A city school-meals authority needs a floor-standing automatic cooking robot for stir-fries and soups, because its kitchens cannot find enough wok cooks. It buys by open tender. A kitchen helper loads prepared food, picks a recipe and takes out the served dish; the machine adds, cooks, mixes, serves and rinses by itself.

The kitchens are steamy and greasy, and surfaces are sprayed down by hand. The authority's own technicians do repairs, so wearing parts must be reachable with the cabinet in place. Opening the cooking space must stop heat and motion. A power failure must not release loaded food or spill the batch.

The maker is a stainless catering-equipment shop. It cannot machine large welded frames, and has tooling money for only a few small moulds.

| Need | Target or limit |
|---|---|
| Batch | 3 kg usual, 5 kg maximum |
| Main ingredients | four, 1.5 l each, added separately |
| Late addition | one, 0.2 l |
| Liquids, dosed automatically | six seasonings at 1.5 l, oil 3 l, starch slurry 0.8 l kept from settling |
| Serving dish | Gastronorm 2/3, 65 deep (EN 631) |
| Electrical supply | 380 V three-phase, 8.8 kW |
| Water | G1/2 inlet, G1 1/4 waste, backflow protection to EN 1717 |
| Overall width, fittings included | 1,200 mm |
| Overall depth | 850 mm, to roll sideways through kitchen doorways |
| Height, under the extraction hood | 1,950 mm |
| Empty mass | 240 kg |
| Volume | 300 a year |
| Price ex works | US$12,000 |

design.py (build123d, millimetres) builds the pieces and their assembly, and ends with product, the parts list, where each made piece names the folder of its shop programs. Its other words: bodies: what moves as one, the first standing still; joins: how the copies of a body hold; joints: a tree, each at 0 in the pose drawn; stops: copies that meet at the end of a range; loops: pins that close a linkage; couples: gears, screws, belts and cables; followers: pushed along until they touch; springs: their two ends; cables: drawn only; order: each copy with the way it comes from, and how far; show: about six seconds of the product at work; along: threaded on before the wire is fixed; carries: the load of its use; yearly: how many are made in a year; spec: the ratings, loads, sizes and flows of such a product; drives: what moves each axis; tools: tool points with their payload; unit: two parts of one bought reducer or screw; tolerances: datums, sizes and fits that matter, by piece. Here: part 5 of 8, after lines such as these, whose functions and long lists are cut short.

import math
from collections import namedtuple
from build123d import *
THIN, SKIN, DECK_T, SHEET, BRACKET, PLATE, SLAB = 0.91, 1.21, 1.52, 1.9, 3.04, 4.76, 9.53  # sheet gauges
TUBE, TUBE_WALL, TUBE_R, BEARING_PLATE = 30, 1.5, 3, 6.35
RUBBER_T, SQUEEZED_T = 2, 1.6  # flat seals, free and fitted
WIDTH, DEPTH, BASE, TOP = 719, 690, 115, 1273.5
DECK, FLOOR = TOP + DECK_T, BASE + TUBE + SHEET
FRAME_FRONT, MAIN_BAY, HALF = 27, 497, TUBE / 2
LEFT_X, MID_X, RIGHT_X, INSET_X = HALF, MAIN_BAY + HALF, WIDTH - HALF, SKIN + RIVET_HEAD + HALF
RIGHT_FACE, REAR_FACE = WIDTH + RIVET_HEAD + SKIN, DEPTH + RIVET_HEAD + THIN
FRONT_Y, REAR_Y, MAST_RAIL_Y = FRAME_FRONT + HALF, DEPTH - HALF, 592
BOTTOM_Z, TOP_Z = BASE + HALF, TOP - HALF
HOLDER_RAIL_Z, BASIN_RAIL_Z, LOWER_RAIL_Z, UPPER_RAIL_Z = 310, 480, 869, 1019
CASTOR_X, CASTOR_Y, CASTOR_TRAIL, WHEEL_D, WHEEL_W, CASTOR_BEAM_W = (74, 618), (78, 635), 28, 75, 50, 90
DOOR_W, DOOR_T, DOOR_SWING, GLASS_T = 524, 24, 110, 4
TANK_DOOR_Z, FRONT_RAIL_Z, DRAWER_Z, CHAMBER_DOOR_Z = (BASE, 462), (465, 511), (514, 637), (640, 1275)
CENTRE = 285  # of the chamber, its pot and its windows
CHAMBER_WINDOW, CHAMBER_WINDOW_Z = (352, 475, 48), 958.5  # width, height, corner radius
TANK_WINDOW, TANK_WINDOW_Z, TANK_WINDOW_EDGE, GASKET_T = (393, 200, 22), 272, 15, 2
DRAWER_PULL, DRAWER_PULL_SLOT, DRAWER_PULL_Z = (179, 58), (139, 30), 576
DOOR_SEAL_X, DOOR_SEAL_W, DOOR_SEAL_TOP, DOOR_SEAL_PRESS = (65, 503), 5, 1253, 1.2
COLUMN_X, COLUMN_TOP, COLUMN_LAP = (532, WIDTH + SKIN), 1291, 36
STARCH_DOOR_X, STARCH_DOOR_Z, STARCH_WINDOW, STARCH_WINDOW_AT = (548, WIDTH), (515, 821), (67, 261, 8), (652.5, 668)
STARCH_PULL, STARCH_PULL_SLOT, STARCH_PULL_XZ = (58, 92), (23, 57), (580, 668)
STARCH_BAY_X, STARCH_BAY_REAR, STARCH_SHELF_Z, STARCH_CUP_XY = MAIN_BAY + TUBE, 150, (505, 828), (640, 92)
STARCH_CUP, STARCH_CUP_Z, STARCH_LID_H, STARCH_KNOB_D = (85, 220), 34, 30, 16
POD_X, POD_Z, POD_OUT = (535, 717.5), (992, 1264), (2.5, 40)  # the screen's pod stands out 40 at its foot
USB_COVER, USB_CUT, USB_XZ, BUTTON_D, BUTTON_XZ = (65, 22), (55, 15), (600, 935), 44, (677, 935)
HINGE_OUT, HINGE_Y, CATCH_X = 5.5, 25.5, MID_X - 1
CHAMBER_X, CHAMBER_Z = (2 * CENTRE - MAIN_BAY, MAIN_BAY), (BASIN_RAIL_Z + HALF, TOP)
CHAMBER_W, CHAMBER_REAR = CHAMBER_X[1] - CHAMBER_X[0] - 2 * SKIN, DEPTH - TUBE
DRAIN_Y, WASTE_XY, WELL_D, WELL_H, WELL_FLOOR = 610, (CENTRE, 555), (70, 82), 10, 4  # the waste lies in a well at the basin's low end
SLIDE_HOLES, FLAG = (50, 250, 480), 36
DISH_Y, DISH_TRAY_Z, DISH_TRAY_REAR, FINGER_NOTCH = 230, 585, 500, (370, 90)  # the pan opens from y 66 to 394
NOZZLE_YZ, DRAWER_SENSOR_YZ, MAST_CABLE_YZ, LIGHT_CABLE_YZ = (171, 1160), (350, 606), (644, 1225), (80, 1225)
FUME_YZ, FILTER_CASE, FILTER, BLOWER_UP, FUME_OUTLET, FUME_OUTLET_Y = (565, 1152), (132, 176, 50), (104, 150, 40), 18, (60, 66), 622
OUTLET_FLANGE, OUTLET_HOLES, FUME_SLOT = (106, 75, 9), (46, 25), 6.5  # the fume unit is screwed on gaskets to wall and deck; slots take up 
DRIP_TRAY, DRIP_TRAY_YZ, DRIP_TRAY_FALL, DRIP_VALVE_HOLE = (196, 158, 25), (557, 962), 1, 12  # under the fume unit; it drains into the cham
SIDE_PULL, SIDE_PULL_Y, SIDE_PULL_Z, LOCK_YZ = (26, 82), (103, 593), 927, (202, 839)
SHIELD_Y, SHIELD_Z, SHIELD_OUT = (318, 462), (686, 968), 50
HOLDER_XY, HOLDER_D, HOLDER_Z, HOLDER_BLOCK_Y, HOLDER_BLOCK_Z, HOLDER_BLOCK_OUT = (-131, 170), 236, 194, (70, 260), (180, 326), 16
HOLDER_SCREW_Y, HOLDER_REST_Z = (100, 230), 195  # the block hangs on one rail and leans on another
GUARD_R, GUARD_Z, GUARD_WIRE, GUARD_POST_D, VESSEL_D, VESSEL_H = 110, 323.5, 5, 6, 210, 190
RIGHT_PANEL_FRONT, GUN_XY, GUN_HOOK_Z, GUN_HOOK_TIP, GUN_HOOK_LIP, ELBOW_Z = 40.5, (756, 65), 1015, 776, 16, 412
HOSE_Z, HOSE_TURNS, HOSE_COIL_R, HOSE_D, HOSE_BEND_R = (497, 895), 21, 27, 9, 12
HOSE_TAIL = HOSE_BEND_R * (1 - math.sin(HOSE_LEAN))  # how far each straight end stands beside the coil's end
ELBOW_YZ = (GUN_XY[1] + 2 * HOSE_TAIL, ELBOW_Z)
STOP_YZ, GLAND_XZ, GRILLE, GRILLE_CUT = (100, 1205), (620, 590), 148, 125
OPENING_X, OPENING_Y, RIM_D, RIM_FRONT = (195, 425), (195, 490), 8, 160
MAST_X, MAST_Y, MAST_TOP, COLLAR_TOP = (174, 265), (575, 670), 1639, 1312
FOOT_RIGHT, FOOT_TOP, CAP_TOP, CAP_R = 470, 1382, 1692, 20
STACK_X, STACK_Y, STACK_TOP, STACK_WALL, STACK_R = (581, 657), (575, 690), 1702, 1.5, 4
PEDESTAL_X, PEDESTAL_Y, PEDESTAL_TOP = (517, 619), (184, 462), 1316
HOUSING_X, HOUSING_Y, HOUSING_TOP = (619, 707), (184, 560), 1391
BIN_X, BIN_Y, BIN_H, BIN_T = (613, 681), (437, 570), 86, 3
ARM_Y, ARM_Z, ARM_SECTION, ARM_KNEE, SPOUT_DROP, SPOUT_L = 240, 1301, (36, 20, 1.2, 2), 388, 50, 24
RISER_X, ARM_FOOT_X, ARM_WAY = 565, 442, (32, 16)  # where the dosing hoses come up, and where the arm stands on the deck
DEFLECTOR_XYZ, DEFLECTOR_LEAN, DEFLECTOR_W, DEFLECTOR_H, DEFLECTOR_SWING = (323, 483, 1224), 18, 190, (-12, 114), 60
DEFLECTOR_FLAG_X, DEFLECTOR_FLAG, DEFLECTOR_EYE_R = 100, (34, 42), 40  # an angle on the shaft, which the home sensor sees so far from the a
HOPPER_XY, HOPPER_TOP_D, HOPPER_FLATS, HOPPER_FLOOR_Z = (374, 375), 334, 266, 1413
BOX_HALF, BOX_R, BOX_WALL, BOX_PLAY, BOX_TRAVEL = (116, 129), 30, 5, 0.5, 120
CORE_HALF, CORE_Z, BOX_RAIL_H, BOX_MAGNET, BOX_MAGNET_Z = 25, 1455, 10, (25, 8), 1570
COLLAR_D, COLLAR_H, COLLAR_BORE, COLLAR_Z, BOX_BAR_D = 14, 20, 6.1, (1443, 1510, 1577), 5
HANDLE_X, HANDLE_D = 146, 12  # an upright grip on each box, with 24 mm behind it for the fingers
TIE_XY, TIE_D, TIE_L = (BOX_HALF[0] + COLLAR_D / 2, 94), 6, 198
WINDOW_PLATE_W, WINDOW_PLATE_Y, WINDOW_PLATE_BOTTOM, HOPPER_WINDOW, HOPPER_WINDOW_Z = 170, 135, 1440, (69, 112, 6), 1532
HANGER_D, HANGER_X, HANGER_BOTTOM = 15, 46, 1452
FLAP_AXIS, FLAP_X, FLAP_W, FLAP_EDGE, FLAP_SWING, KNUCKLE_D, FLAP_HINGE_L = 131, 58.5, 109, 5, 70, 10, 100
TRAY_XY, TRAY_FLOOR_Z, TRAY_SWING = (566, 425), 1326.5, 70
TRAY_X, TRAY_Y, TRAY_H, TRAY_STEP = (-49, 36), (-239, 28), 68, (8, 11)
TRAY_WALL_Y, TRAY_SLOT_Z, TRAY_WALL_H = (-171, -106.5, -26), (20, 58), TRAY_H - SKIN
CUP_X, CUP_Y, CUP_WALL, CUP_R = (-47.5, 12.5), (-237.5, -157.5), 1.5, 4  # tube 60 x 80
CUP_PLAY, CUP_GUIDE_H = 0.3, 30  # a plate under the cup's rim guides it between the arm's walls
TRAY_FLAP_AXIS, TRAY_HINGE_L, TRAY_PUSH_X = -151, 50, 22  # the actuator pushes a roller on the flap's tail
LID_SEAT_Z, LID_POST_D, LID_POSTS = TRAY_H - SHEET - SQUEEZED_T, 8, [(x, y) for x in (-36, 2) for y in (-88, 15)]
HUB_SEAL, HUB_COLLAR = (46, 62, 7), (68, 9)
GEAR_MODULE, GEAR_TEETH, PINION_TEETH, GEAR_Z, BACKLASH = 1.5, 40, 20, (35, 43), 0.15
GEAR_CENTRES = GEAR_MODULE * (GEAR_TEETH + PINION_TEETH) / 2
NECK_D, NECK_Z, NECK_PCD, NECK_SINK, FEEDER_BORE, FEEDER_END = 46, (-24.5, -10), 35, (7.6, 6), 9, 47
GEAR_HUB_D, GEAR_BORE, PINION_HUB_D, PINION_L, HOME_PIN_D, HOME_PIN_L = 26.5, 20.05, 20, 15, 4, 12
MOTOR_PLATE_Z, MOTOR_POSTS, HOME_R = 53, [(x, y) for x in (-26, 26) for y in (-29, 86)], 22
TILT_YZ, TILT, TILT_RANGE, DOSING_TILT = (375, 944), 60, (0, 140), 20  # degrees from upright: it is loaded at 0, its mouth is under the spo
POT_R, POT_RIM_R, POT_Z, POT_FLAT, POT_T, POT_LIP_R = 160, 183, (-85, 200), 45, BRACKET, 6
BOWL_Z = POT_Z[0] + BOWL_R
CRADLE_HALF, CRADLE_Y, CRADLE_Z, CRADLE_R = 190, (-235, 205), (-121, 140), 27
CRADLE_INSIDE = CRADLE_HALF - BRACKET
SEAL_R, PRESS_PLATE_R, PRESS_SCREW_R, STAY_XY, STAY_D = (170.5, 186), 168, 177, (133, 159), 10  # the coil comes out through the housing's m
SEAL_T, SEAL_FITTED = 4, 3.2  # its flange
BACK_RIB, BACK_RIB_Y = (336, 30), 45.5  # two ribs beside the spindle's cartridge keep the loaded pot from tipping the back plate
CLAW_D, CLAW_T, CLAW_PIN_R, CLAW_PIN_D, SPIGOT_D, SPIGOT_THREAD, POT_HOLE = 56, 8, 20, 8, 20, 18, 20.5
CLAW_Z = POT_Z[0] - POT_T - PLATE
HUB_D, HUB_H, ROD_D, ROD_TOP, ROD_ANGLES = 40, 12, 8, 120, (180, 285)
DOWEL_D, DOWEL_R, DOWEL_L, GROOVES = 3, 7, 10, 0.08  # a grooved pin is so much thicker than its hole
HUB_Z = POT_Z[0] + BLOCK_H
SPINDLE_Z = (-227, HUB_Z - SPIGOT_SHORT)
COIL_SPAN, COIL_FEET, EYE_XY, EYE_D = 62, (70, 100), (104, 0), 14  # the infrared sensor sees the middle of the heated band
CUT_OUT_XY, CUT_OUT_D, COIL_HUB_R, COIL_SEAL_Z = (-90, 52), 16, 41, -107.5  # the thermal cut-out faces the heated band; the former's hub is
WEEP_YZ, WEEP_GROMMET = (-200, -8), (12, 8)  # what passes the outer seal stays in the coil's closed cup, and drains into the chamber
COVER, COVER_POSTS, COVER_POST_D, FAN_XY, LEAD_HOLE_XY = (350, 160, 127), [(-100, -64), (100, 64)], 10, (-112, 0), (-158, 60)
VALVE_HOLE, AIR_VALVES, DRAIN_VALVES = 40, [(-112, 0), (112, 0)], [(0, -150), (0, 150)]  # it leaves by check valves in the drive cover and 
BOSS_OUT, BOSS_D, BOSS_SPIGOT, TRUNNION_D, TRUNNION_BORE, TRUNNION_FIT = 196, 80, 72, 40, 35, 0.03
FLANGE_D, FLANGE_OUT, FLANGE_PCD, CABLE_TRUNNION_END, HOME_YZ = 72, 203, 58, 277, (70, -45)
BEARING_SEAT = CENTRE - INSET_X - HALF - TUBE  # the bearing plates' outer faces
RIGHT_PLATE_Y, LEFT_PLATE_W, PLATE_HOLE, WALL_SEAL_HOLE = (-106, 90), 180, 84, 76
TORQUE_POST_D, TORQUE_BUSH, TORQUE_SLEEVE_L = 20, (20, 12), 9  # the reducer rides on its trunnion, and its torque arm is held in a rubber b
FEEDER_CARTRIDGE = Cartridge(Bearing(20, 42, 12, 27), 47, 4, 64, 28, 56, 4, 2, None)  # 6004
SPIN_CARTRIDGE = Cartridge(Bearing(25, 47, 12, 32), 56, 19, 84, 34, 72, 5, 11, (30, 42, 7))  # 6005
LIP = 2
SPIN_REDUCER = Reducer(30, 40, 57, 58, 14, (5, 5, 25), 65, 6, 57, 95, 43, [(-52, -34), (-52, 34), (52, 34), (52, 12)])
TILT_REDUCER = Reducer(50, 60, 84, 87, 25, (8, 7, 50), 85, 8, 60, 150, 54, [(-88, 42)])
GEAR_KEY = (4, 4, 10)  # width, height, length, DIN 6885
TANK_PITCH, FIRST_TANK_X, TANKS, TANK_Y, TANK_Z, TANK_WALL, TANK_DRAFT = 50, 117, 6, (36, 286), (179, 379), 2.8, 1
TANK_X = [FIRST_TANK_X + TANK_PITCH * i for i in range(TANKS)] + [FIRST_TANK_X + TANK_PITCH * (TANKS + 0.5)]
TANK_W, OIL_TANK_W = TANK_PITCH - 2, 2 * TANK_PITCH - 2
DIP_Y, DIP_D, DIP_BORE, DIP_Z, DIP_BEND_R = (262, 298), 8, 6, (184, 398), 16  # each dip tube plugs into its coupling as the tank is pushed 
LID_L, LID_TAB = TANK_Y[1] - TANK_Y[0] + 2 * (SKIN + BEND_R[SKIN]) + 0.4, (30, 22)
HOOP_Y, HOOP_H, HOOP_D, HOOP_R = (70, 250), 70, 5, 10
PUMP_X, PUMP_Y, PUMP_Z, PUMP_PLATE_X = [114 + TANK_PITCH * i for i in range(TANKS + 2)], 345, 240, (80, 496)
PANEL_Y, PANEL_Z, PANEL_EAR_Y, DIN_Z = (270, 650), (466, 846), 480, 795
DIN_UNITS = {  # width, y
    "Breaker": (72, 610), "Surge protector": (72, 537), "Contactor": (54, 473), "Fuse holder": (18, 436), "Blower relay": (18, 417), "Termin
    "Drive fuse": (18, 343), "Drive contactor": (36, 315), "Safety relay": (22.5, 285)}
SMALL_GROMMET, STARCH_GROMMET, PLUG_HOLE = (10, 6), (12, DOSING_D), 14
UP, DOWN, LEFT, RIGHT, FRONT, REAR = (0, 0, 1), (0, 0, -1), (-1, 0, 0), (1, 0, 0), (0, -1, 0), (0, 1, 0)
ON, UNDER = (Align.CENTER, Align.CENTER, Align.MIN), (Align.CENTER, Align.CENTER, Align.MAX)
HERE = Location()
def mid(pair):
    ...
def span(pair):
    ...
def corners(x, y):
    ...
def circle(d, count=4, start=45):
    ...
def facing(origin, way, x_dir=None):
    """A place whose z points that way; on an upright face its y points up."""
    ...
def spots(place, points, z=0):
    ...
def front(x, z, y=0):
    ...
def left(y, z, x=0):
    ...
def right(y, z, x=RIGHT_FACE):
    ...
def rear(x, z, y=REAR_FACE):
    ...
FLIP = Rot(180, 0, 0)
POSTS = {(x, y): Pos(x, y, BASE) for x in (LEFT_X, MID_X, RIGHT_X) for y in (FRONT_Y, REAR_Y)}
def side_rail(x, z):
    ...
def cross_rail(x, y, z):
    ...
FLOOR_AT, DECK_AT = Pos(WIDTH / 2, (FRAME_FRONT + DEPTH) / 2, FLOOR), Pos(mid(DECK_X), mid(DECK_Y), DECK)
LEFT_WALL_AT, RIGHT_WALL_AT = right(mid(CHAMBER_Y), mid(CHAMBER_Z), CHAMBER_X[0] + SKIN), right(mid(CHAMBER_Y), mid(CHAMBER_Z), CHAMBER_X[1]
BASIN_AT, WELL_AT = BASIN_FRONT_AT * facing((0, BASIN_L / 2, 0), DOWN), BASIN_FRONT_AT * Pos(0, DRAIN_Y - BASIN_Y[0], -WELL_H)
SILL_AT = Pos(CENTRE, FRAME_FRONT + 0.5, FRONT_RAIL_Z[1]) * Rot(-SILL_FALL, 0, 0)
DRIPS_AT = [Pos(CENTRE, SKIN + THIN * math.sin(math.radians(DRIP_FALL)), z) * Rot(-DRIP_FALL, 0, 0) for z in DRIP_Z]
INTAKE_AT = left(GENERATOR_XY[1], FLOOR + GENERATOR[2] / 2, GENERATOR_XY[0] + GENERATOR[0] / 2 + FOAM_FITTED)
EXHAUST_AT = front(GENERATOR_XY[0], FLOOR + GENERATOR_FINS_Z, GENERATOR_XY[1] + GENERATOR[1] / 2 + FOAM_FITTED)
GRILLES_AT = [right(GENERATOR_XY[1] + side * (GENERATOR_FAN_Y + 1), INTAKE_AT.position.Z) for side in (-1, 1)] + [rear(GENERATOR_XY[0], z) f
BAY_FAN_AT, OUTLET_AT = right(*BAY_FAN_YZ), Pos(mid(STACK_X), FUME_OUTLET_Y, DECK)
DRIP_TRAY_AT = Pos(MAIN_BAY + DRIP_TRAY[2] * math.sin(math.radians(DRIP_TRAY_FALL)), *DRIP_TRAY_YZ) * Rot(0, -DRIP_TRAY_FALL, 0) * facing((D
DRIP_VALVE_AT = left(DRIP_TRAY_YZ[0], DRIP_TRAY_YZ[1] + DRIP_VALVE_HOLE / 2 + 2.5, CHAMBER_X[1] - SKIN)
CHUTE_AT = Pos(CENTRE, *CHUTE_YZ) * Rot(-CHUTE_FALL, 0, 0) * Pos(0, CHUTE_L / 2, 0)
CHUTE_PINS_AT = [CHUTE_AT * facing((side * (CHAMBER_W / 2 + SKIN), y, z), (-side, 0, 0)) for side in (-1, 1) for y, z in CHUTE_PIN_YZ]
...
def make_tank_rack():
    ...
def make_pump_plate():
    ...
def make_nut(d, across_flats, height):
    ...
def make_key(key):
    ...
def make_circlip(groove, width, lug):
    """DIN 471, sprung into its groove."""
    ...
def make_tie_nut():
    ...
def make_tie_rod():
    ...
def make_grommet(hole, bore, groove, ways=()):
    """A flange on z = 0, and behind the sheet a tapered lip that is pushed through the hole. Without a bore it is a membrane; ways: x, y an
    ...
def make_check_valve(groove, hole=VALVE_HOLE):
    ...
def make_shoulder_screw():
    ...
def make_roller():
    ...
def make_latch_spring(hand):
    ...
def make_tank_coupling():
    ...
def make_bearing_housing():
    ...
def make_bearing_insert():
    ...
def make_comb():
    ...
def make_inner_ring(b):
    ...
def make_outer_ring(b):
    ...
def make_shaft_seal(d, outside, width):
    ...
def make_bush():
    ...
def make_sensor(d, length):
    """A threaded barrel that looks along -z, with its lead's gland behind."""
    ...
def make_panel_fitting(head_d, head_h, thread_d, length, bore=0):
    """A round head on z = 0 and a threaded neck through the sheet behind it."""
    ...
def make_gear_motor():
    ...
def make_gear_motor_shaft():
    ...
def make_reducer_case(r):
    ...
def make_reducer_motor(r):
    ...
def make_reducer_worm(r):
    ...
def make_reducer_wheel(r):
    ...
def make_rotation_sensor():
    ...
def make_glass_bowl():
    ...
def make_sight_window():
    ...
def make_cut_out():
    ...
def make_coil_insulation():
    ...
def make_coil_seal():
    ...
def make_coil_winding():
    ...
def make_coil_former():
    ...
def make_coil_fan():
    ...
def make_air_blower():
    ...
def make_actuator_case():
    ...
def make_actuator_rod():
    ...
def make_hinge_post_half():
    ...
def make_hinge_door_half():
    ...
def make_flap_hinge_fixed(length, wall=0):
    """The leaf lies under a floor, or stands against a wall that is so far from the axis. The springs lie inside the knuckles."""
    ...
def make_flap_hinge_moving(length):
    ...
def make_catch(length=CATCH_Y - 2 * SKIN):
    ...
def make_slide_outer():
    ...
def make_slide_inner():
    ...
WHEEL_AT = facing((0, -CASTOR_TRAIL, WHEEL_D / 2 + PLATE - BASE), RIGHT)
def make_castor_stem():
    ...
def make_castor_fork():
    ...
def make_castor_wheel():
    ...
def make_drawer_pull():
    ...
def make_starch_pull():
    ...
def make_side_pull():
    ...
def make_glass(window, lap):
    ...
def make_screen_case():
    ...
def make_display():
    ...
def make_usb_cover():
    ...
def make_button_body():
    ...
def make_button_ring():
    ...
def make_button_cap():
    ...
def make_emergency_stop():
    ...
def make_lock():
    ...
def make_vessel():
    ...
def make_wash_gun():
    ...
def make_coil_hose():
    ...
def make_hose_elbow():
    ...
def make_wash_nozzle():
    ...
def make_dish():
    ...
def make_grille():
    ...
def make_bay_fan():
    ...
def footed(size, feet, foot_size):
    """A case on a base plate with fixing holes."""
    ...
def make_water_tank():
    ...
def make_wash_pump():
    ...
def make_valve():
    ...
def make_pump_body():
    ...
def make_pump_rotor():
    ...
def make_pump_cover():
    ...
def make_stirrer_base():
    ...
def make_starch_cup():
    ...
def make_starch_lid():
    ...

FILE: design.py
def make_fume_blower():
    x, y, top = mid(STACK_X) - MAIN_BAY, FUME_OUTLET_Y - FUME_YZ[0], TOP - SQUEEZED_T - FUME_YZ[1]
    depth, width = (s / 2 for s in FUME_OUTLET)
    with BuildPart() as blower:
        for d, z in ((90, (FILTER_CASE[2], x - 32)), (140, (x - 32, x + 32)), (80, (x + 32, x + 62))):
            rod(d, z, (0, BLOWER_UP))
        block((y - width - 2, y + width + 2), (BLOWER_UP, top), (x - depth - 2, x + depth + 2))
        with on(FUME_AT, OUTLET_AT * Pos(0, 0, -DECK_T - SQUEEZED_T)):
            Box(*OUTLET_FLANGE, align=UNDER)
        drill(FUME_AT, OUTLET_SCREWS_AT, 4, DECK_T + SQUEEZED_T + OUTLET_FLANGE[2] - 1)
        block((y - width, y + width), (BLOWER_UP + 72, top), (x - depth, x + depth), Mode.SUBTRACT)
    return blower.part


def make_light():
    with BuildPart() as light:
        footed((340, 18, 10), LIGHT_HOLES, (376, 18))
    return light.part


def make_supply(size, holes, screw):
    length, width, height = size
    with BuildPart() as supply:
        Box(*size, align=ON)
        block((length / 2 - 17, length / 2), (-width / 2 + 2, width / 2 - 2), (16, height), Mode.SUBTRACT)  # over the terminals
        with Locations((-10, 0, height)):
            with GridLocations(12, 1, int(length / 20), 1):
                Box(4, width * 0.6, 3, mode=Mode.SUBTRACT)
        drill(HERE, [p * FLIP for p in spots(HERE, holes)], screw, 4)
    return supply.part


def make_driver():
    with BuildPart() as driver:
        footed((58, 92, 34), DRIVER_HOLES, (58, 116))
        block((-24, 24), (-44, -34), (34, 44))  # plug-in terminals
    return driver.part


def make_din_rail():
    with BuildPart() as rail:  # EN 60715, 35 x 7.5
        with BuildSketch(Plane.YZ):
            Polygon((-13.5, 0), (13.5, 0), (13.5, 6.5), (17.5, 6.5), (17.5, 7.5), (12.5, 7.5), (12.5, 1), (-12.5, 1), (-12.5, 7.5), (-17.5, 7.5), (-17.5, 6.5), (-13.5, 6.5), align=None)
        extrude(amount=span(PANEL_Y) / 2 - 2, both=True)
        clearance(DIN_AT, "Rail screw")
    return rail.part


def make_din_unit(width):
    x = (-width / 2, width / 2)
    with BuildPart() as unit:
        block(x, (-42, 42), (7.5, 52))
        block(x, (-22, 22), (52, 72))
        for side in (-1, 1):  # the clips behind the rail's lips
            block(x, (side * 17.55, side * 18.8), (4, 7.5))
            block(x, (side * 17, side * 18.8), (4, 6.45))
    return unit.part


# ---- Places that only the assembly needs
LIQUIDS = {"Vinegar": ("#8a4a1c", 125), "Dark soy sauce": ("#1c1c1e", 122), "Light soy sauce": ("#3a1c26", 122), "Stock": ("#f2dc3c", 105), "Syrup": ("#c890a8", 126), "Brine": ("#f6f6f6", 102), "Oil": ("#f0f050", 130)}
TANKS_AT = [Pos(x, mid(TANK_Y), TANK_Z[0]) for x in TANK_X]
ARM_AT = facing((PEDESTAL_X[0], ARM_Y, ARM_Z), LEFT)
SPOUT_AT = ARM_AT * Pos(0, 0, PEDESTAL_X[0] - ARM_KNEE) * Rot(SPOUT_DROP, 0, 0)
BIN_AT = Pos(mid(BIN_X), mid(BIN_Y), HOUSING_TOP)
BIN_WALL_Z = HOUSING_TOP + BIN_H / 2
HOLDER_AT = Pos(*HOLDER_XY, HOLDER_Z)
FEEDER_MOTORS_AT = [f * FEEDER_MOTOR_AT for f in FEEDERS_AT]
FEEDER_SHAFTS_AT = [f * Pos(0, GEAR_CENTRES, MOTOR_PLATE_Z + BRACKET) * Rot(0, 0, 180 / PINION_TEETH) * FLIP for f in FEEDERS_AT]
WALL_SEALS_AT = [right(*TILT_YZ, CHAMBER_X[1]), left(*TILT_YZ, CHAMBER_X[0])]
HOME_SENSOR_AT = RIGHT_PLATE_AT * Pos(*HOME_YZ, CRADLE_HALF + BRACKET + 2 - BEARING_SEAT)
DRAWER_SENSOR_AT, NOZZLE_AT, BUSH_AT = right(*DRAWER_SENSOR_YZ, CHAMBER_X[0] + SKIN), left(*NOZZLE_YZ, CHAMBER_X[1] - SKIN), left(*DEFLECTOR_XYZ[1:], CHAMBER_X[1] - SKIN)
ELBOW_AT, STOP_AT, GLAND_AT, BUTTON_AT, LOCK_AT = right(*ELBOW_YZ), right(*STOP_YZ), rear(*GLAND_XZ), front(*BUTTON_XZ), left(*LOCK_YZ)
BOX_BARS_AT = [box * rear(TIE_XY[0], z + COLLAR_BAR_Z, TIE_D / 2 + 0.1 - TIE_XY[1]) for box in BOXES_AT for z in COLLAR_Z[1:]]
DEFLECTOR_EYE_WALL_AT = DEFLECTOR_EYE_AT * Pos(0, 0, DEFLECTOR_FLAG_X - 2 - CHAMBER_X[0])
FLAG_AT = left(DRAWER_SENSOR_YZ[0], DISH_TRAY_Z + FLAG / 2, CHAMBER_X[0] + SKIN + 18)
DRAIN_AT, INLET_UNDER = WELL_AT * Pos(0, 0, WELL_FLOOR + SQUEEZED_T), INLET_AT * Pos(0, 0, -SHEET) * FLIP


def at_all(places, piece):
    return [place * piece for place in places]


def din_unit(name):
    width, y = DIN_UNITS[name]
    return right(y, DIN_Z, PANEL_X) * make_din_unit(width)


def filled(index):
    return TANKS_AT[index] * liquid(OIL_TANK_W if index == TANKS else TANK_W, list(LIQUIDS.values())[index][1])


if __name__ == "__main__":
    assembly = Compound(children=[
        POSTS[LEFT_X, FRONT_Y] * make_front_left_post(),  # Front left post-1
        POSTS[MID_X, FRONT_Y] * make_front_middle_post(),  # Front middle post-1
        POSTS[RIGHT_X, FRONT_Y] * make_front_right_post(),  # Front right post-1
        POSTS[LEFT_X, REAR_Y] * make_rear_left_post(),  # Rear left post-1
        POSTS[MID_X, REAR_Y] * make_rear_middle_post(),  # Rear middle post-1
        POSTS[RIGHT_X, REAR_Y] * make_rear_right_post(),  # Rear right post-1
        *at_all([side_rail(x, z) for x, z in ((INSET_X, HOLDER_REST_Z), (MID_X, BOTTOM_Z), (INSET_X, UPPER_RAIL_Z), (MID_X, UPPER_RAIL_Z), (LEFT_X, TOP_Z), (MID_X, TOP_Z))], make_side_rail()),  # Side rail
        *at_all([side_rail(RIGHT_X, z) for z in (BOTTOM_Z, TOP_Z)], make_right_rail()),  # Right rail
        side_rail(INSET_X, HOLDER_RAIL_Z) * make_holder_rail(),  # Holder rail-1
        side_rail(LEFT_X, BOTTOM_Z) * make_bottom_rail(),  # Bottom rail-1
        side_rail(INSET_X, LOWER_RAIL_Z) * make_left_trunnion_rail(),  # Left trunnion rail-1
        side_rail(MID_X, LOWER_RAIL_Z) * make_right_trunnion_rail(),  # Right trunnion rail-1
        side_rail(MID_X, BASIN_RAIL_Z) * make_basin_rail(),  # Basin rail-1
        *at_all([cross_rail(LEFT_X, y, z) for z in (BOTTOM_Z, BASIN_RAIL_Z) for y in (FRONT_Y, REAR_Y)] + [cross_rail(LEFT_X, y, TOP_Z) for y in (REAR_Y, MAST_RAIL_Y)], make_main_rail()),  # Main rail
        cross_rail(LEFT_X, FRONT_Y, TOP_Z) * make_light_rail(),  # Light rail-1
        *at_all([cross_rail(MID_X, y, z) for z in (BOTTOM_Z, TOP_Z) for y in (FRONT_Y, REAR_Y)], make_column_rail()),  # Column rail
        *at_all([Pos(WIDTH / 2, y, BASE) for y in CASTOR_Y], make_castor_beam()),  # Castor beam
        *at_all([c * Pos(0, 0, PLATE) for c in CASTORS_AT], make_nut(12, 19, 10)),  # Weld nut
        FLOOR_AT * make_floor(),  # Floor-1
        RIGHT_PLATE_AT * make_right_bearing_plate(),  # Right bearing plate-1
        LEFT_PLATE_AT * make_left_bearing_plate(),  # Left bearing plate-1
        *at_all([facing((INSET_X + TUBE, TILT_YZ[0] - LEFT_PLATE_W / 2, z), REAR) for z in (LOWER_RAIL_Z, UPPER_RAIL_Z)], make_bearing_rail()),  # Bearing rail
        RIGHT_PLATE_AT * Pos(*TILT_REDUCER.posts[0]) * make_torque_post(),  # Torque post-1
        TRAY_DRIVE_AT * make_tray_drive_plate(),  # Tray drive plate-1
        LEFT_WALL_AT * make_left_wall(),  # Left wall-1
        RIGHT_WALL_AT * make_right_wall(),  # Right wall-1
        rear(CENTRE, mid(CHAMBER_Z), CHAMBER_REAR) * make_rear_wall(),  # Rear wall-1
        SILL_AT * make_sill(),  # Sill-1
        *at_all(CHUTE_PINS_AT, make_chute_pin()),  # Chute pin
        CHUTE_AT * make_pour_chute(),  # Pour chute-1
        DRIP_TRAY_AT * make_drip_tray(),  # Drip tray-1
        DRIP_VALVE_AT * make_check_valve(SKIN, DRIP_VALVE_HOLE),  # Drip valve-1
        BULKHEAD_AT * make_bulkhead(),  # Bulkhead-1
        BULKHEAD_AT * make_bulkhead_entry(),  # Bulkhead entry-1
        PARTITION_AT * make_partition(),  # Partition-1
        PARTITION_AT * make_partition_entry(),  # Partition entry-1
        BASIN_AT * make_basin(),  # Basin-1
        Pos(mid(PUMP_PLATE_X), mid(TANK_Y), TANK_Z[0]) * make_tank_rack(),  # Tank rack-1
        *at_all([Pos(FIRST_TANK_X + TANK_PITCH * (i - 0.5), HOOP_Y[0], TANK_Z[0]) for i in (*range(TANKS + 1), TANKS + 2)], make_tank_divider()),  # Tank divider

        DOCK_AT * make_tank_dock(),  # Tank dock-1
        *at_all(COUPLINGS_AT, make_tank_coupling()),  # Tank coupling
        DECK_AT * make_deck(),  # Deck-1
        *at_all([facing((x, RIM_FRONT, DECK + RIM_D / 2), REAR) for x in (OPENING_X[0] - 2 - RIM_D / 2, OPENING_X[1] + 2 + RIM_D / 2)], make_rim_rail()),  # Rim rail
        *at_all([facing((OPENING_X[0] - 2, y, DECK + RIM_D / 2), RIGHT) for y in (OPENING_Y[0] - RIM_D, OPENING_Y[1] + RIM_D)], make_rim_bar()),  # Rim bar
        Pos(mid(STACK_X), mid(STACK_Y), DECK) * make_fume_stack(),  # Fume stack-1
        PEDESTAL_AT * make_pedestal(),  # Pedestal-1
        Pos(*TRAY_XY, PEDESTAL_TOP) * make_hub_collar(),  # Hub collar-1
        Pos(*TRAY_XY, PEDESTAL_TOP + HUB_COLLAR[1] - HUB_SEAL[2]) * make_shaft_seal(*HUB_SEAL),  # Hub seal-1
        Pos(mid(HOUSING_X), mid(HOUSING_Y), HOUSING_TOP) * make_housing_wrap(),  # Housing wrap-1
        *at_all([right(HOUSING_Y[0], DECK, x) for x in (HOUSING_X[0] + SKIN, HOUSING_X[1])], make_housing_cheek()),  # Housing cheek
        ARM_AT * make_nozzle_arm(),  # Nozzle arm-1
        ARM_AT * make_arm_sleeve(),  # Arm sleeve-1
        Pos(ARM_FOOT_X, ARM_Y, DECK) * make_arm_foot(),  # Arm foot-1
        SPOUT_AT * make_spout(),  # Spout-1
        BIN_AT * Pos(0, 0, BIN_T) * make_bin_floor(),  # Bin floor-1
        *at_all([left(mid(BIN_Y), BIN_WALL_Z, BIN_X[0]), *[right(mid(BIN_Y), BIN_WALL_Z, x) for x in (BIN_X[1], mid(BIN_X) + BIN_T / 2)]], make_bin_side()),  # Bin side
        *at_all(each([front(mid(BIN_X), BIN_WALL_Z, BIN_Y[0]), rear(mid(BIN_X), BIN_WALL_Z, BIN_Y[1])], [(side * (span(BIN_X) - BIN_T) / 4, 0) for side in (-1, 1)]), make_bin_end()),  # Bin end
        BIN_AT * Pos(0, 0, BIN_H) * make_bin_lid(),  # Bin lid-1
        MAST_AT * make_mast(),  # Mast-1
        MAST_SIDE_AT * make_mast_side(),  # Mast side-1
        MAST_COLLAR_AT * make_mast_collar(),  # Mast collar-1
        Pos((MAST_X[1] + FOOT_RIGHT) / 2, mid(MAST_Y) - SKIN / 2, FOOT_TOP) * make_foot_wrap(),  # Foot wrap-1
        *at_all([front(MAST_X[1], DECK, y) for y in (MAST_Y[0] - SKIN, MAST_Y[1] - SKIN)], make_foot_cheek()),  # Foot cheek
        BOOM_AT * make_boom(),  # Boom-1
        Pos(MAST_X[0], mid(MAST_Y), MAST_TOP) * make_cap_wrap(),  # Cap wrap-1
        *at_all([front(MAST_X[0], MAST_TOP, y) for y in (MAST_Y[0], MAST_Y[1] - SKIN)], make_cap_cheek()),  # Cap cheek
        HEAD_AT * make_head_wrap(),  # Head wrap-1
        HEAD_LEFT_AT * make_head_left_cheek(),  # Head left cheek-1
        HEAD_RIGHT_AT * make_head_right_cheek(),  # Head right cheek-1
        LEFT_PANEL_AT * make_left_panel(),  # Left panel-1
        Pos(0, mid(SHIELD_Y), SHIELD_Z[0]) * make_shield(),  # Shield-1
        *at_all([front(0, SHIELD_Z[0], y) for y in (SHIELD_Y[0], SHIELD_Y[1] - SKIN)], make_shield_cheek()),  # Shield cheek
        HOLDER_BLOCK_AT * make_holder_block(),  # Holder block-1
        HOLDER_AT * make_holder_plate(),  # Holder plate-1
        *at_all(spots(HOLDER_AT, circle(2 * GUARD_R, start=0), SLAB), make_guard_post()),  # Guard post
        Pos(*HOLDER_XY, GUARD_Z) * make_guard_ring(),  # Guard ring-1
        HOLDER_AT * Pos(0, 0, SLAB) * make_vessel(),  # Sauce vessel-1
        *at_all([left(y, SIDE_PULL_Z) for y in SIDE_PULL_Y], make_side_pull()),  # Side pull
        LOCK_AT * make_lock(),  # Panel lock-1
        RIGHT_PANEL_AT * make_right_panel(),  # Right panel-1
        Pos((RIGHT_FACE + GUN_HOOK_TIP) / 2, GUN_XY[1], GUN_HOOK_Z - BRACKET) * FLIP * make_gun_hook(),  # Gun hook-1
        Pos(*GUN_XY, GUN_HOOK_Z) * make_wash_gun(),  # Wash gun-1
        Pos(GUN_XY[0] + HOSE_COIL_R, GUN_XY[1] + HOSE_TAIL, HOSE_Z[0]) * Rot(0, 0, 180) * make_coil_hose(),  # Coil hose-1
        ELBOW_AT * make_hose_elbow(),  # Hose elbow-1
        NOZZLE_AT * make_wash_nozzle(),  # Wash nozzle-1
        *at_all([behind(p) for p in (LOCK_AT, ELBOW_AT, NOZZLE_AT)], make_nut(16, 19, 4)),  # Fitting nut
        STOP_AT * make_emergency_stop(),  # Emergency stop-1
        REAR_PANEL_AT * make_rear_panel(),  # Rear panel-1
        *at_all(GRILLES_AT, make_grille()),  # Vent grille
        BAY_FAN_AT * make_bay_fan(),  # Bay fan-1
        INTAKE_AT * make_intake_duct(),  # Intake duct-1
        INTAKE_AT * make_intake_seal(),  # Intake seal-1
        EXHAUST_AT * make_exhaust_duct(),  # Exhaust duct-1
        EXHAUST_AT * make_exhaust_seal(),  # Exhaust seal-1
        GLAND_AT * make_panel_fitting(33, 26, 25, 9, 16),  # Mains gland-1
        behind(GLAND_AT, THIN) * make_nut(25, 32, 5),  # Gland nut-1
        COLUMN_AT * make_column_front(),  # Column front-1
        rear(mid(COLUMN_X), (DECK + COLUMN_TOP - SKIN) / 2, FRAME_FRONT) * make_column_strip(),  # Column strip-1
        POD_AT * make_pod(),  # Pod-1
        *at_all([right(0, POD_Z[0], x) for x in (POD_X[0] + SKIN, POD_X[1])], make_pod_cheek()),  # Pod cheek
        SCREEN_AT * make_screen_case(),  # Screen case-1
        SCREEN_AT * Pos(0, 0, 6) * make_display(),  # Display-1
        front(*USB_XZ) * make_usb_cover(),  # USB port-1
        BUTTON_AT * make_button_body(),  # Button body-1
        BUTTON_AT * Pos(0, 0, 4) * make_button_ring(),  # Button ring-1
        BUTTON_AT * Pos(0, 0, 4) * make_button_cap(),  # Button cap-1
        *at_all([behind(p) for p in (BUTTON_AT, STOP_AT, BUSH_AT)], make_nut(22, 26, 4)),  # Button nut
        SHELF_AT * Pos(0, 0, STARCH_SHELF_Z[0] + SHEET) * make_lower_shelf(),  # Lower shelf-1
        SHELF_AT * Pos(0, 0, STARCH_SHELF_Z[1] + SHEET) * make_upper_shelf(),  # Upper shelf-1
        LINER_AT * make_starch_liner(),  # Starch liner-1
        STIRRER_AT * make_stirrer_base(),  # Starch stirrer-1
        STIRRER_AT * Pos(0, 0, STARCH_CUP_Z) * make_starch_cup(),  # Starch cup-1
        STIRRER_AT * Pos(0, 0, STARCH_CUP_Z + STARCH_CUP[1]) * make_starch_lid(),  # Starch lid-1
        LINER_PLUG_AT * make_grommet(PLUG_HOLE, 0, SKIN),  # Liner plug-1
        CATCH_TAB_AT * make_catch_tab(),  # Catch tab-1
        front(DOOR_W / 2, mid(FRONT_RAIL_Z)) * make_front_rail(),  # Front rail-1
        CHAMBER_DOOR_AT * make_chamber_door(),  # Chamber door-1
        front(CENTRE, CHAMBER_WINDOW_Z, SKIN) * make_glass(CHAMBER_WINDOW, 14),  # Chamber glass-1
        rear(0, 0, SKIN) * make_door_seal(),  # Door seal-1
        *at_all([rear(x, 0, SKIN) for x in (DOOR_SEAL_X[0], DOOR_SEAL_X[1] - DOOR_SEAL_W)], make_drawer_seal()),  # Drawer seal
        *at_all(DRIPS_AT, make_drip_strip()),  # Drip strip
        TANK_DOOR_AT * make_tank_door(),  # Tank door-1
        front(CENTRE, TANK_WINDOW_Z, SKIN) * make_window_gasket(),  # Window gasket-1
        front(CENTRE, TANK_WINDOW_Z, SKIN + GASKET_T) * make_glass(TANK_WINDOW, 8),  # Tank glass-1
        STARCH_DOOR_AT * make_starch_door(),  # Starch door-1
        front(*STARCH_WINDOW_AT, SKIN) * make_glass(STARCH_WINDOW, 8),  # Starch glass-1
        front(*STARCH_PULL_XZ) * make_starch_pull(),  # Starch pull-1
        *at_all(HINGES_AT, make_hinge_post_half()),  # Hinge post half
        *at_all(HINGES_AT, make_hinge_door_half()),  # Hinge door half
        *at_all([s * turn for s, turn in zip(DOOR_STAYS_AT, TURNED)], make_door_stay_bracket()),  # Door stay bracket
        *at_all(DOOR_STAYS_AT, make_door_track()),  # Door track
        *at_all(each(DOOR_STAYS_AT, [(0, 0)], STAY_GAP), make_door_stay()),  # Door stay
        *at_all(SHOULDERS_AT, make_shoulder_screw()),  # Shoulder screw
        *at_all(CATCHES_AT[:2], make_catch()),  # Catch
        CATCHES_AT[2] * make_catch(FRAME_FRONT + TUBE_R - 2 * SKIN),  # Starch catch-1
        *at_all([front(x, z, 2 * SKIN) for x, z in CATCH_XZ], make_strike()),  # Strike
        DOOR_SWITCH_AT * make_catch(20),  # Door switch-1
        *at_all([rear(CATCH_X, DOOR_SWITCH_AT.position.Z, SKIN), FLAG_AT], round_bar(14, 3)),  # Switch tag
        DRAWER_AT * make_drawer_front(),  # Drawer front-1
        front(CENTRE, DRAWER_PULL_Z) * make_drawer_pull(),  # Drawer pull-1
        DISH_TRAY_AT * make_dish_tray(),  # Dish tray-1
        FLAG_AT * make_drawer_flag(),  # Drawer flag-1
        Pos(CENTRE, DISH_Y, DISH_TRAY_Z) * make_dish(),  # Dish-1
        *at_all(SLIDES_AT, make_slide_outer()),  # Slide outer
        *at_all(SLIDES_AT, make_slide_inner()),  # Slide inner
        *at_all(CASTORS_AT, make_castor_stem()),  # Castor stem
        *at_all(CASTORS_AT, make_castor_fork()),  # Castor fork
        *at_all([c * WHEEL_AT for c in CASTORS_AT], make_castor_wheel()),  # Castor wheel
        *at_all([f * Rot(0, 0, 45) for f in FEEDERS_AT], make_feeder_cartridge()),  # Feeder cartridge
        *at_all([f * p for f in FEEDERS_AT for p in bearing_places(FEEDER_CARTRIDGE)], make_outer_ring(FEEDER_CARTRIDGE.bearing)),  # Feeder outer ring
        *at_all([f * p for f in FEEDERS_AT for p in bearing_places(FEEDER_CARTRIDGE)], make_inner_ring(FEEDER_CARTRIDGE.bearing)),  # Feeder inner ring
        *at_all([f * spacer_place(FEEDER_CARTRIDGE) for f in FEEDERS_AT], make_feeder_spacer()),  # Feeder spacer
        *at_all([f * spacer_place(FEEDER_CARTRIDGE) for f in FEEDERS_AT], make_feeder_inner_spacer()),  # Feeder inner spacer
        *at_all([f * Rot(0, 0, 45) * Pos(0, 0, FEEDER_CARTRIDGE.height) for f in FEEDERS_AT], make_feeder_retainer()),  # Feeder retainer
        *at_all(FEEDERS_AT, make_feeder_spindle()),  # Feeder spindle
        *at_all([f * key_place(FEEDER_CARTRIDGE.bearing.bore, GEAR_KEY_Z, GEAR_KEY) for f in FEEDERS_AT], make_key(GEAR_KEY)),  # Gear key
        *at_all(FEEDERS_AT, make_feeder_gear()),  # Feeder gear
        *at_all(each(FEEDERS_AT, [(0, -HOME_R)], GEAR_Z[0]), round_bar(HOME_PIN_D + GROOVES, HOME_PIN_L)),  # Home pin
        *at_all(each(FEEDERS_AT, [(0, 0)], GEAR_Z[1]), make_circlip(19, 2.6, 4)),  # Feeder circlip
        *at_all(each(FEEDERS_AT, MOTOR_POSTS), make_motor_post()),  # Motor post
        *at_all(each(FEEDERS_AT, [(0, 0)], MOTOR_PLATE_Z), make_motor_plate()),  # Motor plate
        *at_all(FEEDER_MOTORS_AT + [DEFLECTOR_MOTOR_AT], make_gear_motor()),  # Gear motor
        *at_all(FEEDER_SHAFTS_AT + [DEFLECTOR_AXIS * facing((CHAMBER_X[0] - DEFLECTOR_XYZ[0], 0, 0), RIGHT, FRONT)], make_gear_motor_shaft()),  # Gear motor shaft
        *at_all([f * PINION_AT for f in FEEDERS_AT], make_pinion()),  # Pinion
        *at_all(each(FEEDERS_AT, [(0, -HOME_R)], GEAR_Z[0] + HOME_PIN_L + 1), make_sensor(8, 26)),  # Feeder home sensor
        *at_all(each(FEEDERS_AT, [(0, -HOME_R)], MOTOR_PLATE_Z + BRACKET), make_nut(8, 13, 4)),  # Small lock nut
        HOPPER_TOP_AT * make_hopper_top(),  # Hopper top-1
        *at_all([Pos(*HOPPER_XY, HOPPER_TOP_Z) * turn * front(0, 0, -WINDOW_PLATE_Y - SHEET) for turn in TURNED], make_window_plate()),  # Window plate
        *at_all(spots(Pos(*HOPPER_XY, HANGER_BOTTOM), corners(HANGER_X, HANGER_Y)), make_hanger()),  # Hanger
        HOPPER_AT * Pos(0, 0, CORE_Z) * make_hopper_core(),  # Hopper core-1
        *at_all([box * right(0, mid(CORE_WALL_Z), CORE_HALF) for box in BOXES_AT], make_core_wall()),  # Core wall
        *at_all([box * front(0, mid(CORE_WALL_Z), -BOX_HALF[1]) for box in BOXES_AT], make_core_end()),  # Core end
        *at_all([box * left(0, BOX_MAGNET_Z, CORE_HALF - THIN) for box in BOXES_AT], round_bar(*BOX_MAGNET)),  # Box magnet
        *at_all([box * p for box in BOXES_AT for p in (rear(0, BOX_Z[1], PLATE - WINDOW_PLATE_Y), front(0, BOX_Z[1], -WINDOW_PLATE_Y))], make_box_rail()),  # Box rail
        *at_all(ACTUATORS_AT, make_actuator_case()),  # Flap actuator
        *at_all(ACTUATORS_AT, make_actuator_rod()),  # Actuator rod
        *at_all(each(BOXES_AT, [(0, 0)], BOX_Z[1]), make_box_rim()),  # Box rim
        *at_all(each(BOXES_AT, [(0, 0)], BOX_Z[0]), make_box_side()),  # Box side
        *at_all([box * left(0, mid(BOX_Z), CORE_HALF) for box in BOXES_AT], make_long_divider()),  # Long divider
        *at_all([box * front((BOX_HALF[0] - BOX_WALL + CORE_HALF + THIN) / 2, mid(BOX_Z), -THIN / 2) for box in BOXES_AT], make_short_divider()),  # Short divider
        *at_all(each(BOXES_AT, [(TIE_XY[0], side * TIE_XY[1]) for side in (-1, 1)], BOX_Z[1] + PLATE), make_tie_rod()),  # Tie rod
        *at_all(COLLARS_AT, make_corner_collar()),  # Corner collar
        *at_all(BOX_BARS_AT, make_box_bar()),  # Box bar
        *at_all(each(BOXES_AT, [(HANDLE_X, 0)], BOX_Z[0]), make_box_handle()),  # Box handle
        *at_all(each(BOXES_AT, [(0, 0)], HOPPER_FLOOR_Z), make_hopper_floor()),  # Hopper floor
        *at_all([p * FLIP for p in each(BOXES_AT, [(TIE_XY[0], side * TIE_XY[1]) for side in (-1, 1)], HOPPER_FLOOR_Z)], make_tie_nut()),  # Tie nut

        *at_all(FLAPS_AT[:4], make_flap_hinge_fixed(FLAP_HINGE_L)),  # Flap hinge leaf
        *at_all(FLAPS_AT[:4], make_flap_hinge_moving(FLAP_HINGE_L)),  # Flap hinge arm
        FLAPS_AT[4] * make_flap_hinge_fixed(TRAY_HINGE_L, TRAY_FLAP_AXIS - CUP_Y[1]),  # Tray hinge leaf-1
        FLAPS_AT[4] * make_flap_hinge_moving(TRAY_HINGE_L),  # Tray hinge arm-1
        *at_all([f if side > 0 else f * Pos(0, 0, -SHEET) * Rot(0, 180, 0) for f, side in zip(FLAPS_AT, CELL_SIDES)], make_hopper_flap()),  # Hopper flap
        *at_all(LUGS_AT, make_flap_lug()),  # Flap lug
        *at_all(ROLLERS_AT, make_roller()),  # Flap roller
        *at_all(LATCHES_AT, make_flap_latch()),  # Flap latch
        *at_all(LATCH_POSTS_AT, make_latch_post()),  # Latch post
        *at_all(LATCH_PINS_AT, make_latch_pin()),  # Latch pin
        *at_all(LATCH_POSTS_AT[::2], make_latch_spring(-1)),  # Left latch spring
        *at_all(LATCH_POSTS_AT[1::2], make_latch_spring(1)),  # Right latch spring
        FLAPS_AT[4] * make_tray_flap(),  # Tray flap-1
        TAIL_AT * make_flap_tail(),  # Flap tail-1
        TRAY_AT * Pos(mid(CUP_X), mid(CUP_Y), TRAY_STEP[1]) * make_tray_cup(),  # Tray cup-1
        TRAY_AT * Pos(0, 0, TRAY_WALL_H) * make_cup_rim(),  # Cup rim-1
        TRAY_AT * right(mid(CUP_RIM_Y), TRAY_WALL_H - CUP_GUIDE_H / 2, ARM_INSIDE_X[1] - CUP_PLAY) * make_cup_guide(),  # Cup guide-1
        TRAY_DRIVE_AT * Pos(0, 0, NECK_Z[0]) * FLIP * make_tray_hub(),  # Tray hub-1
        TRAY_AT * Pos(0, 0, ARM_FLOOR_Z) * make_tray_floor(),  # Tray floor-1
        *at_all(spots(TRAY_AT, LID_POSTS, TRAY_STEP[1]), make_lid_post()),  # Lid post
        TRAY_AT * Pos(0, 0, LID_SEAT_Z + SQUEEZED_T - RUBBER_T) * make_tray_gasket(),  # Tray gasket-1
        TRAY_AT * Pos(0, 0, LID_SEAT_Z + SQUEEZED_T) * make_tray_lid(),  # Tray lid-1
        TRAY_AT * right(0, 0, TRAY_X[0] + SKIN) * make_tray_left_wall(),  # Tray left wall-1
        TRAY_AT * right(0, 0, TRAY_X[1]) * make_tray_right_wall(),  # Tray right wall-1
        TRAY_AT * front(0, 0, TRAY_Y[0]) * make_tray_end(),  # Tray end-1
        TRAY_AT * front(0, 0, TRAY_Y[1] - SKIN) * make_tray_rear_end(),  # Tray rear end-1
        TRAY_AT * front(0, 0, TRAY_WALL_Y[1]) * make_cup_wall(),  # Cup wall-1
        TRAY_AT * front(0, 0, TRAY_WALL_Y[2]) * make_tray_partition(),  # Tray partition-1
        DEFLECTOR_AT * make_deflector(),  # Deflector-1
        DEFLECTOR_SHAFT_AT * make_deflector_shaft(),  # Deflector shaft-1
        BUSH_AT * make_bush(),  # Deflector bush-1
        DEFLECTOR_FLAG_AT * make_deflector_flag(),  # Deflector flag-1
        DEFLECTOR_EYE_AT * make_sensor(12, 60),  # Deflector home sensor-1
        *at_all(WALL_SEALS_AT, make_grommet(WALL_SEAL_HOLE, TRUNNION_D - 1, SKIN)),  # Wall seal
        *at_all(TILT_SEATS, make_bearing_housing()),  # Tilt bearing
        *at_all(TILT_SEATS, make_bearing_insert()),  # Bearing insert
        CABLE_SIDE * Pos(0, 0, CABLE_TRUNNION_END) * make_panel_fitting(TRUNNION_BORE + 4, 3, TRUNNION_BORE - 0.1, CABLE_TRUNNION_END - CRADLE_INSIDE, TRUNNION_BORE - 2),  # Trunnion sleeve-1
        DRIVE_SIDE * make_drive_trunnion(),  # Drive trunnion-1
        CABLE_SIDE * make_cable_trunnion(),  # Cable trunnion-1
        DRIVE_SIDE * key_place(TILT_REDUCER.bore, TILT_KEY_Z, TILT_REDUCER.key) * make_key(TILT_REDUCER.key),  # Tilt key-1
        TILT_REDUCER_AT * make_torque_arm(),  # Torque arm-1
        TORQUE_BUSH_AT * make_grommet(*TORQUE_BUSH, PLATE),  # Torque bush-1
        TORQUE_BUSH_AT * Pos(0, 0, 1.5) * make_panel_fitting(TORQUE_BUSH[0] + 4, 2, TORQUE_BUSH[1], TORQUE_SLEEVE_L, 8.4),  # Torque sleeve-1
        TILT_REDUCER_AT * make_reducer_case(TILT_REDUCER),  # Tilt reducer-1
        TILT_REDUCER_AT * make_reducer_motor(TILT_REDUCER),  # Tilt motor-1
        TILT_REDUCER_AT * make_reducer_worm(TILT_REDUCER),  # Tilt worm-1
        DRIVE_SIDE * Pos(0, 0, TILT_WHEEL_Z) * make_reducer_wheel(TILT_REDUCER),  # Tilt wheel-1
        *at_all([DRIVE_SIDE * Pos(0, 0, TILT_CLIP_Z), BACK_AT * Pos(0, 0, SPIN_CARTRIDGE.height)], make_circlip(23.9, 3, 4.4)),  # Shaft circlip
        HOME_SENSOR_AT * make_sensor(12, 60),  # Tilt home sensor-1
        CRADLE_AT * make_cradle_wrap(),  # Cradle wrap-1
        *at_all([RIGHT_CHEEK_AT, LEFT_CHEEK_AT], make_cradle_cheek()),  # Cradle cheek
        TILT_AXIS * Rot(TILT, 0, 0) * right(*HOME_YZ, CRADLE_HALF + BRACKET) * make_home_flag(),  # Home flag-1
        *at_all([DRIVE_SIDE, CABLE_SIDE], make_trunnion_boss()),  # Trunnion boss
        DUCT_AT * make_air_duct(),  # Air duct-1
        COMB_AT * make_comb(),  # Cable comb-1
        AIR_BLOWER_AT * make_air_blower(),  # Air blower-1
        *at_all(spots(CRADLE_AT, corners(*STAY_XY), CRADLE_Z[0] + BRACKET), make_stay()),  # Stay
        BACK_AT * make_back_plate(),  # Back plate-1
        *at_all([BACK_AT * turn * front(0, BACK_RIB[1] / 2, -BACK_RIB_Y) for turn in TURNED], make_back_rib()),  # Back rib
        WEEP_AT * make_grommet(*WEEP_GROMMET, BRACKET),  # Weep grommet-1
        CRADLE_AT * make_coil_former(),  # Coil former-1
        CRADLE_AT * make_coil_winding(),  # Coil winding-1
        CRADLE_AT * make_glass_bowl(),  # Glass bowl-1
        CRADLE_AT * make_coil_insulation(),  # Coil insulation-1
        CRADLE_AT * make_sight_window(),  # Sight window-1
        CRADLE_AT * make_cut_out(),  # Thermal cut-out-1
        CRADLE_AT * Pos(0, 0, COIL_SEAL_Z) * make_coil_seal(),  # Coil seal-1
        BACK_AT * Pos(*FAN_XY) * make_coil_fan(),  # Coil fan-1
        BACK_AT * Pos(*EYE_XY, -8) * make_sensor(12, 36),  # Infrared sensor-1
        *at_all([RIGHT_PLATE_AT * Pos(*HOME_YZ), BACK_AT * Pos(*EYE_XY), DEFLECTOR_EYE_WALL_AT, behind(DEFLECTOR_EYE_WALL_AT), *[behind(p, SHEET) for p in COUPLINGS_AT]], make_nut(12, 18, 6)),  # Lock nut
        BACK_AT * make_spin_cartridge(),  # Spin cartridge-1
        BACK_AT * Pos(0, 0, LIP - SPIN_CARTRIDGE.nose) * make_shaft_seal(*SPIN_CARTRIDGE.seal),  # Spin seal-1
        *at_all([BACK_AT * p for p in bearing_places(SPIN_CARTRIDGE)], make_outer_ring(SPIN_CARTRIDGE.bearing)),  # Spin outer ring
        *at_all([BACK_AT * p for p in bearing_places(SPIN_CARTRIDGE)], make_inner_ring(SPIN_CARTRIDGE.bearing)),  # Spin inner ring
        BACK_AT * spacer_place(SPIN_CARTRIDGE) * make_spin_spacer(),  # Spin spacer-1
        BACK_AT * spacer_place(SPIN_CARTRIDGE) * make_spin_inner_spacer(),  # Spin inner spacer-1
        BACK_AT * Pos(0, 0, SPIN_CARTRIDGE.height) * make_spin_retainer(),  # Spin retainer-1
        CRADLE_AT * make_pot_spindle(),  # Pot spindle-1
        *at_all(spots(CRADLE_AT, circle(2 * CLAW_PIN_R, 2, 0), CLAW_Z - CLAW_T), round_bar(CLAW_PIN_D + GROOVES, 12)),  # Claw pin
        CRADLE_AT * key_place(SPIN_REDUCER.bore, SPIN_KEY_Z, SPIN_REDUCER.key) * make_key(SPIN_REDUCER.key),  # Spin key-1
        *at_all(spots(BACK_AT, SPIN_REDUCER.posts), make_spin_post()),  # Spin post
        SPIN_REDUCER_AT * make_spin_reducer_plate(),  # Spin reducer plate-1
        SPIN_REDUCER_AT * make_reducer_case(SPIN_REDUCER),  # Spin reducer-1
        SPIN_REDUCER_AT * make_reducer_motor(SPIN_REDUCER),  # Spin motor-1
        SPIN_REDUCER_AT * make_reducer_worm(SPIN_REDUCER),  # Spin worm-1
        SPIN_REDUCER_AT * make_reducer_wheel(SPIN_REDUCER),  # Spin wheel-1
        SPIN_REDUCER_AT * Pos(0, 0, SPIN_REDUCER.width) * make_rotation_sensor(),  # Rotation sensor-1
        *at_all(spots(BACK_AT, COVER_POSTS), make_cover_post()),  # Cover post
        COVER_AT * make_drive_cover(),  # Drive cover-1
        BACK_AT * make_cover_seal(),  # Cover seal-1
        *at_all(spots(COVER_AT, AIR_VALVES), make_check_valve(SKIN)),  # Air valve
        *at_all(spots(BACK_AT, DRAIN_VALVES), make_check_valve(BRACKET)),  # Drain valve
        CRADLE_AT * Pos(0, 0, CRADLE_Z[1]) * make_outer_seal(),  # Outer seal-1
        CRADLE_AT * Pos(0, 0, CRADLE_Z[1] + SEAL_FITTED) * make_press_plate(),  # Press plate-1
        CRADLE_AT * make_pot(),  # Pot-1
        CRADLE_AT * Pos(0, 0, CLAW_Z) * make_pot_base(),  # Pot base-1
        CRADLE_AT * Pos(0, 0, POT_Z[0]) * make_bottom_seal(),  # Bottom seal-1
        CRADLE_AT * Pos(0, 0, POT_Z[0]) * make_pressing_block(),  # Pressing block-1
        CRADLE_AT * Pos(DOWEL_R, 0, SPINDLE_Z[1] - DOWEL_L / 2) * round_bar(DOWEL_D + GROOVES, DOWEL_L),  # Stirrer pin-1
        CRADLE_AT * Pos(0, 0, HUB_Z) * make_stirrer_hub(),  # Stirrer hub-1
        *at_all([CRADLE_AT * Rot(0, 0, a) for a in ROD_ANGLES], make_stirring_rod()),  # Stirring rod
        *at_all([CRADLE_AT * Rot(0, 0, a) * front(POT_R - 14, (ROD_TOP + BOWL_Z) / 2, ROD_D / 2) for a in ROD_ANGLES], make_stirring_blade()),  # Stirring blade
        CRADLE_AT * Pos(0, 0, HUB_Z + HUB_H) * round_bar(16, 0.5, 8.4),  # Spring washer-1
        *at_all(TANKS_AT[:TANKS], make_tank()),  # Tank
        TANKS_AT[TANKS] * make_oil_tank(),  # Oil tank-1
        *at_all(each(TANKS_AT[:TANKS], [(0, 0)], span(TANK_Z) + SKIN), make_tank_lid()),  # Tank lid
        TANKS_AT[TANKS] * Pos(0, 0, span(TANK_Z) + SKIN) * make_oil_tank_lid(),  # Oil tank lid-1
        *at_all([Pos(x, DIP_Y[0], DIP_Z[0]) for x in TANK_X], make_dip_tube()),  # Dip tube
        *at_all([front(x, TANK_Z[1] + SKIN + LID_TAB[1] / 2, TANK_Y[0] + 2) for x in TANK_X], make_lid_tab()),  # Lid tab
        filled(0),  # Vinegar-1
        filled(1),  # Dark soy sauce-1
        filled(2),  # Light soy sauce-1
        filled(3),  # Stock-1
        filled(4),  # Syrup-1
        filled(5),  # Brine-1
        filled(6),  # Oil-1
        PUMP_PLATE_AT * make_pump_plate(),  # Pump plate-1
        *at_all(PUMPS_AT, make_pump_body()),  # Pump body
        *at_all(PUMPS_AT, make_pump_rotor()),  # Pump rotor
        *at_all(PUMPS_AT, make_pump_cover()),  # Pump cover
        WATER_TANK_AT * make_water_tank(),  # Water tank-1
        WASH_PUMP_AT * make_wash_pump(),  # Wash pump-1
        *at_all(VALVES_AT, make_valve()),  # Water valve
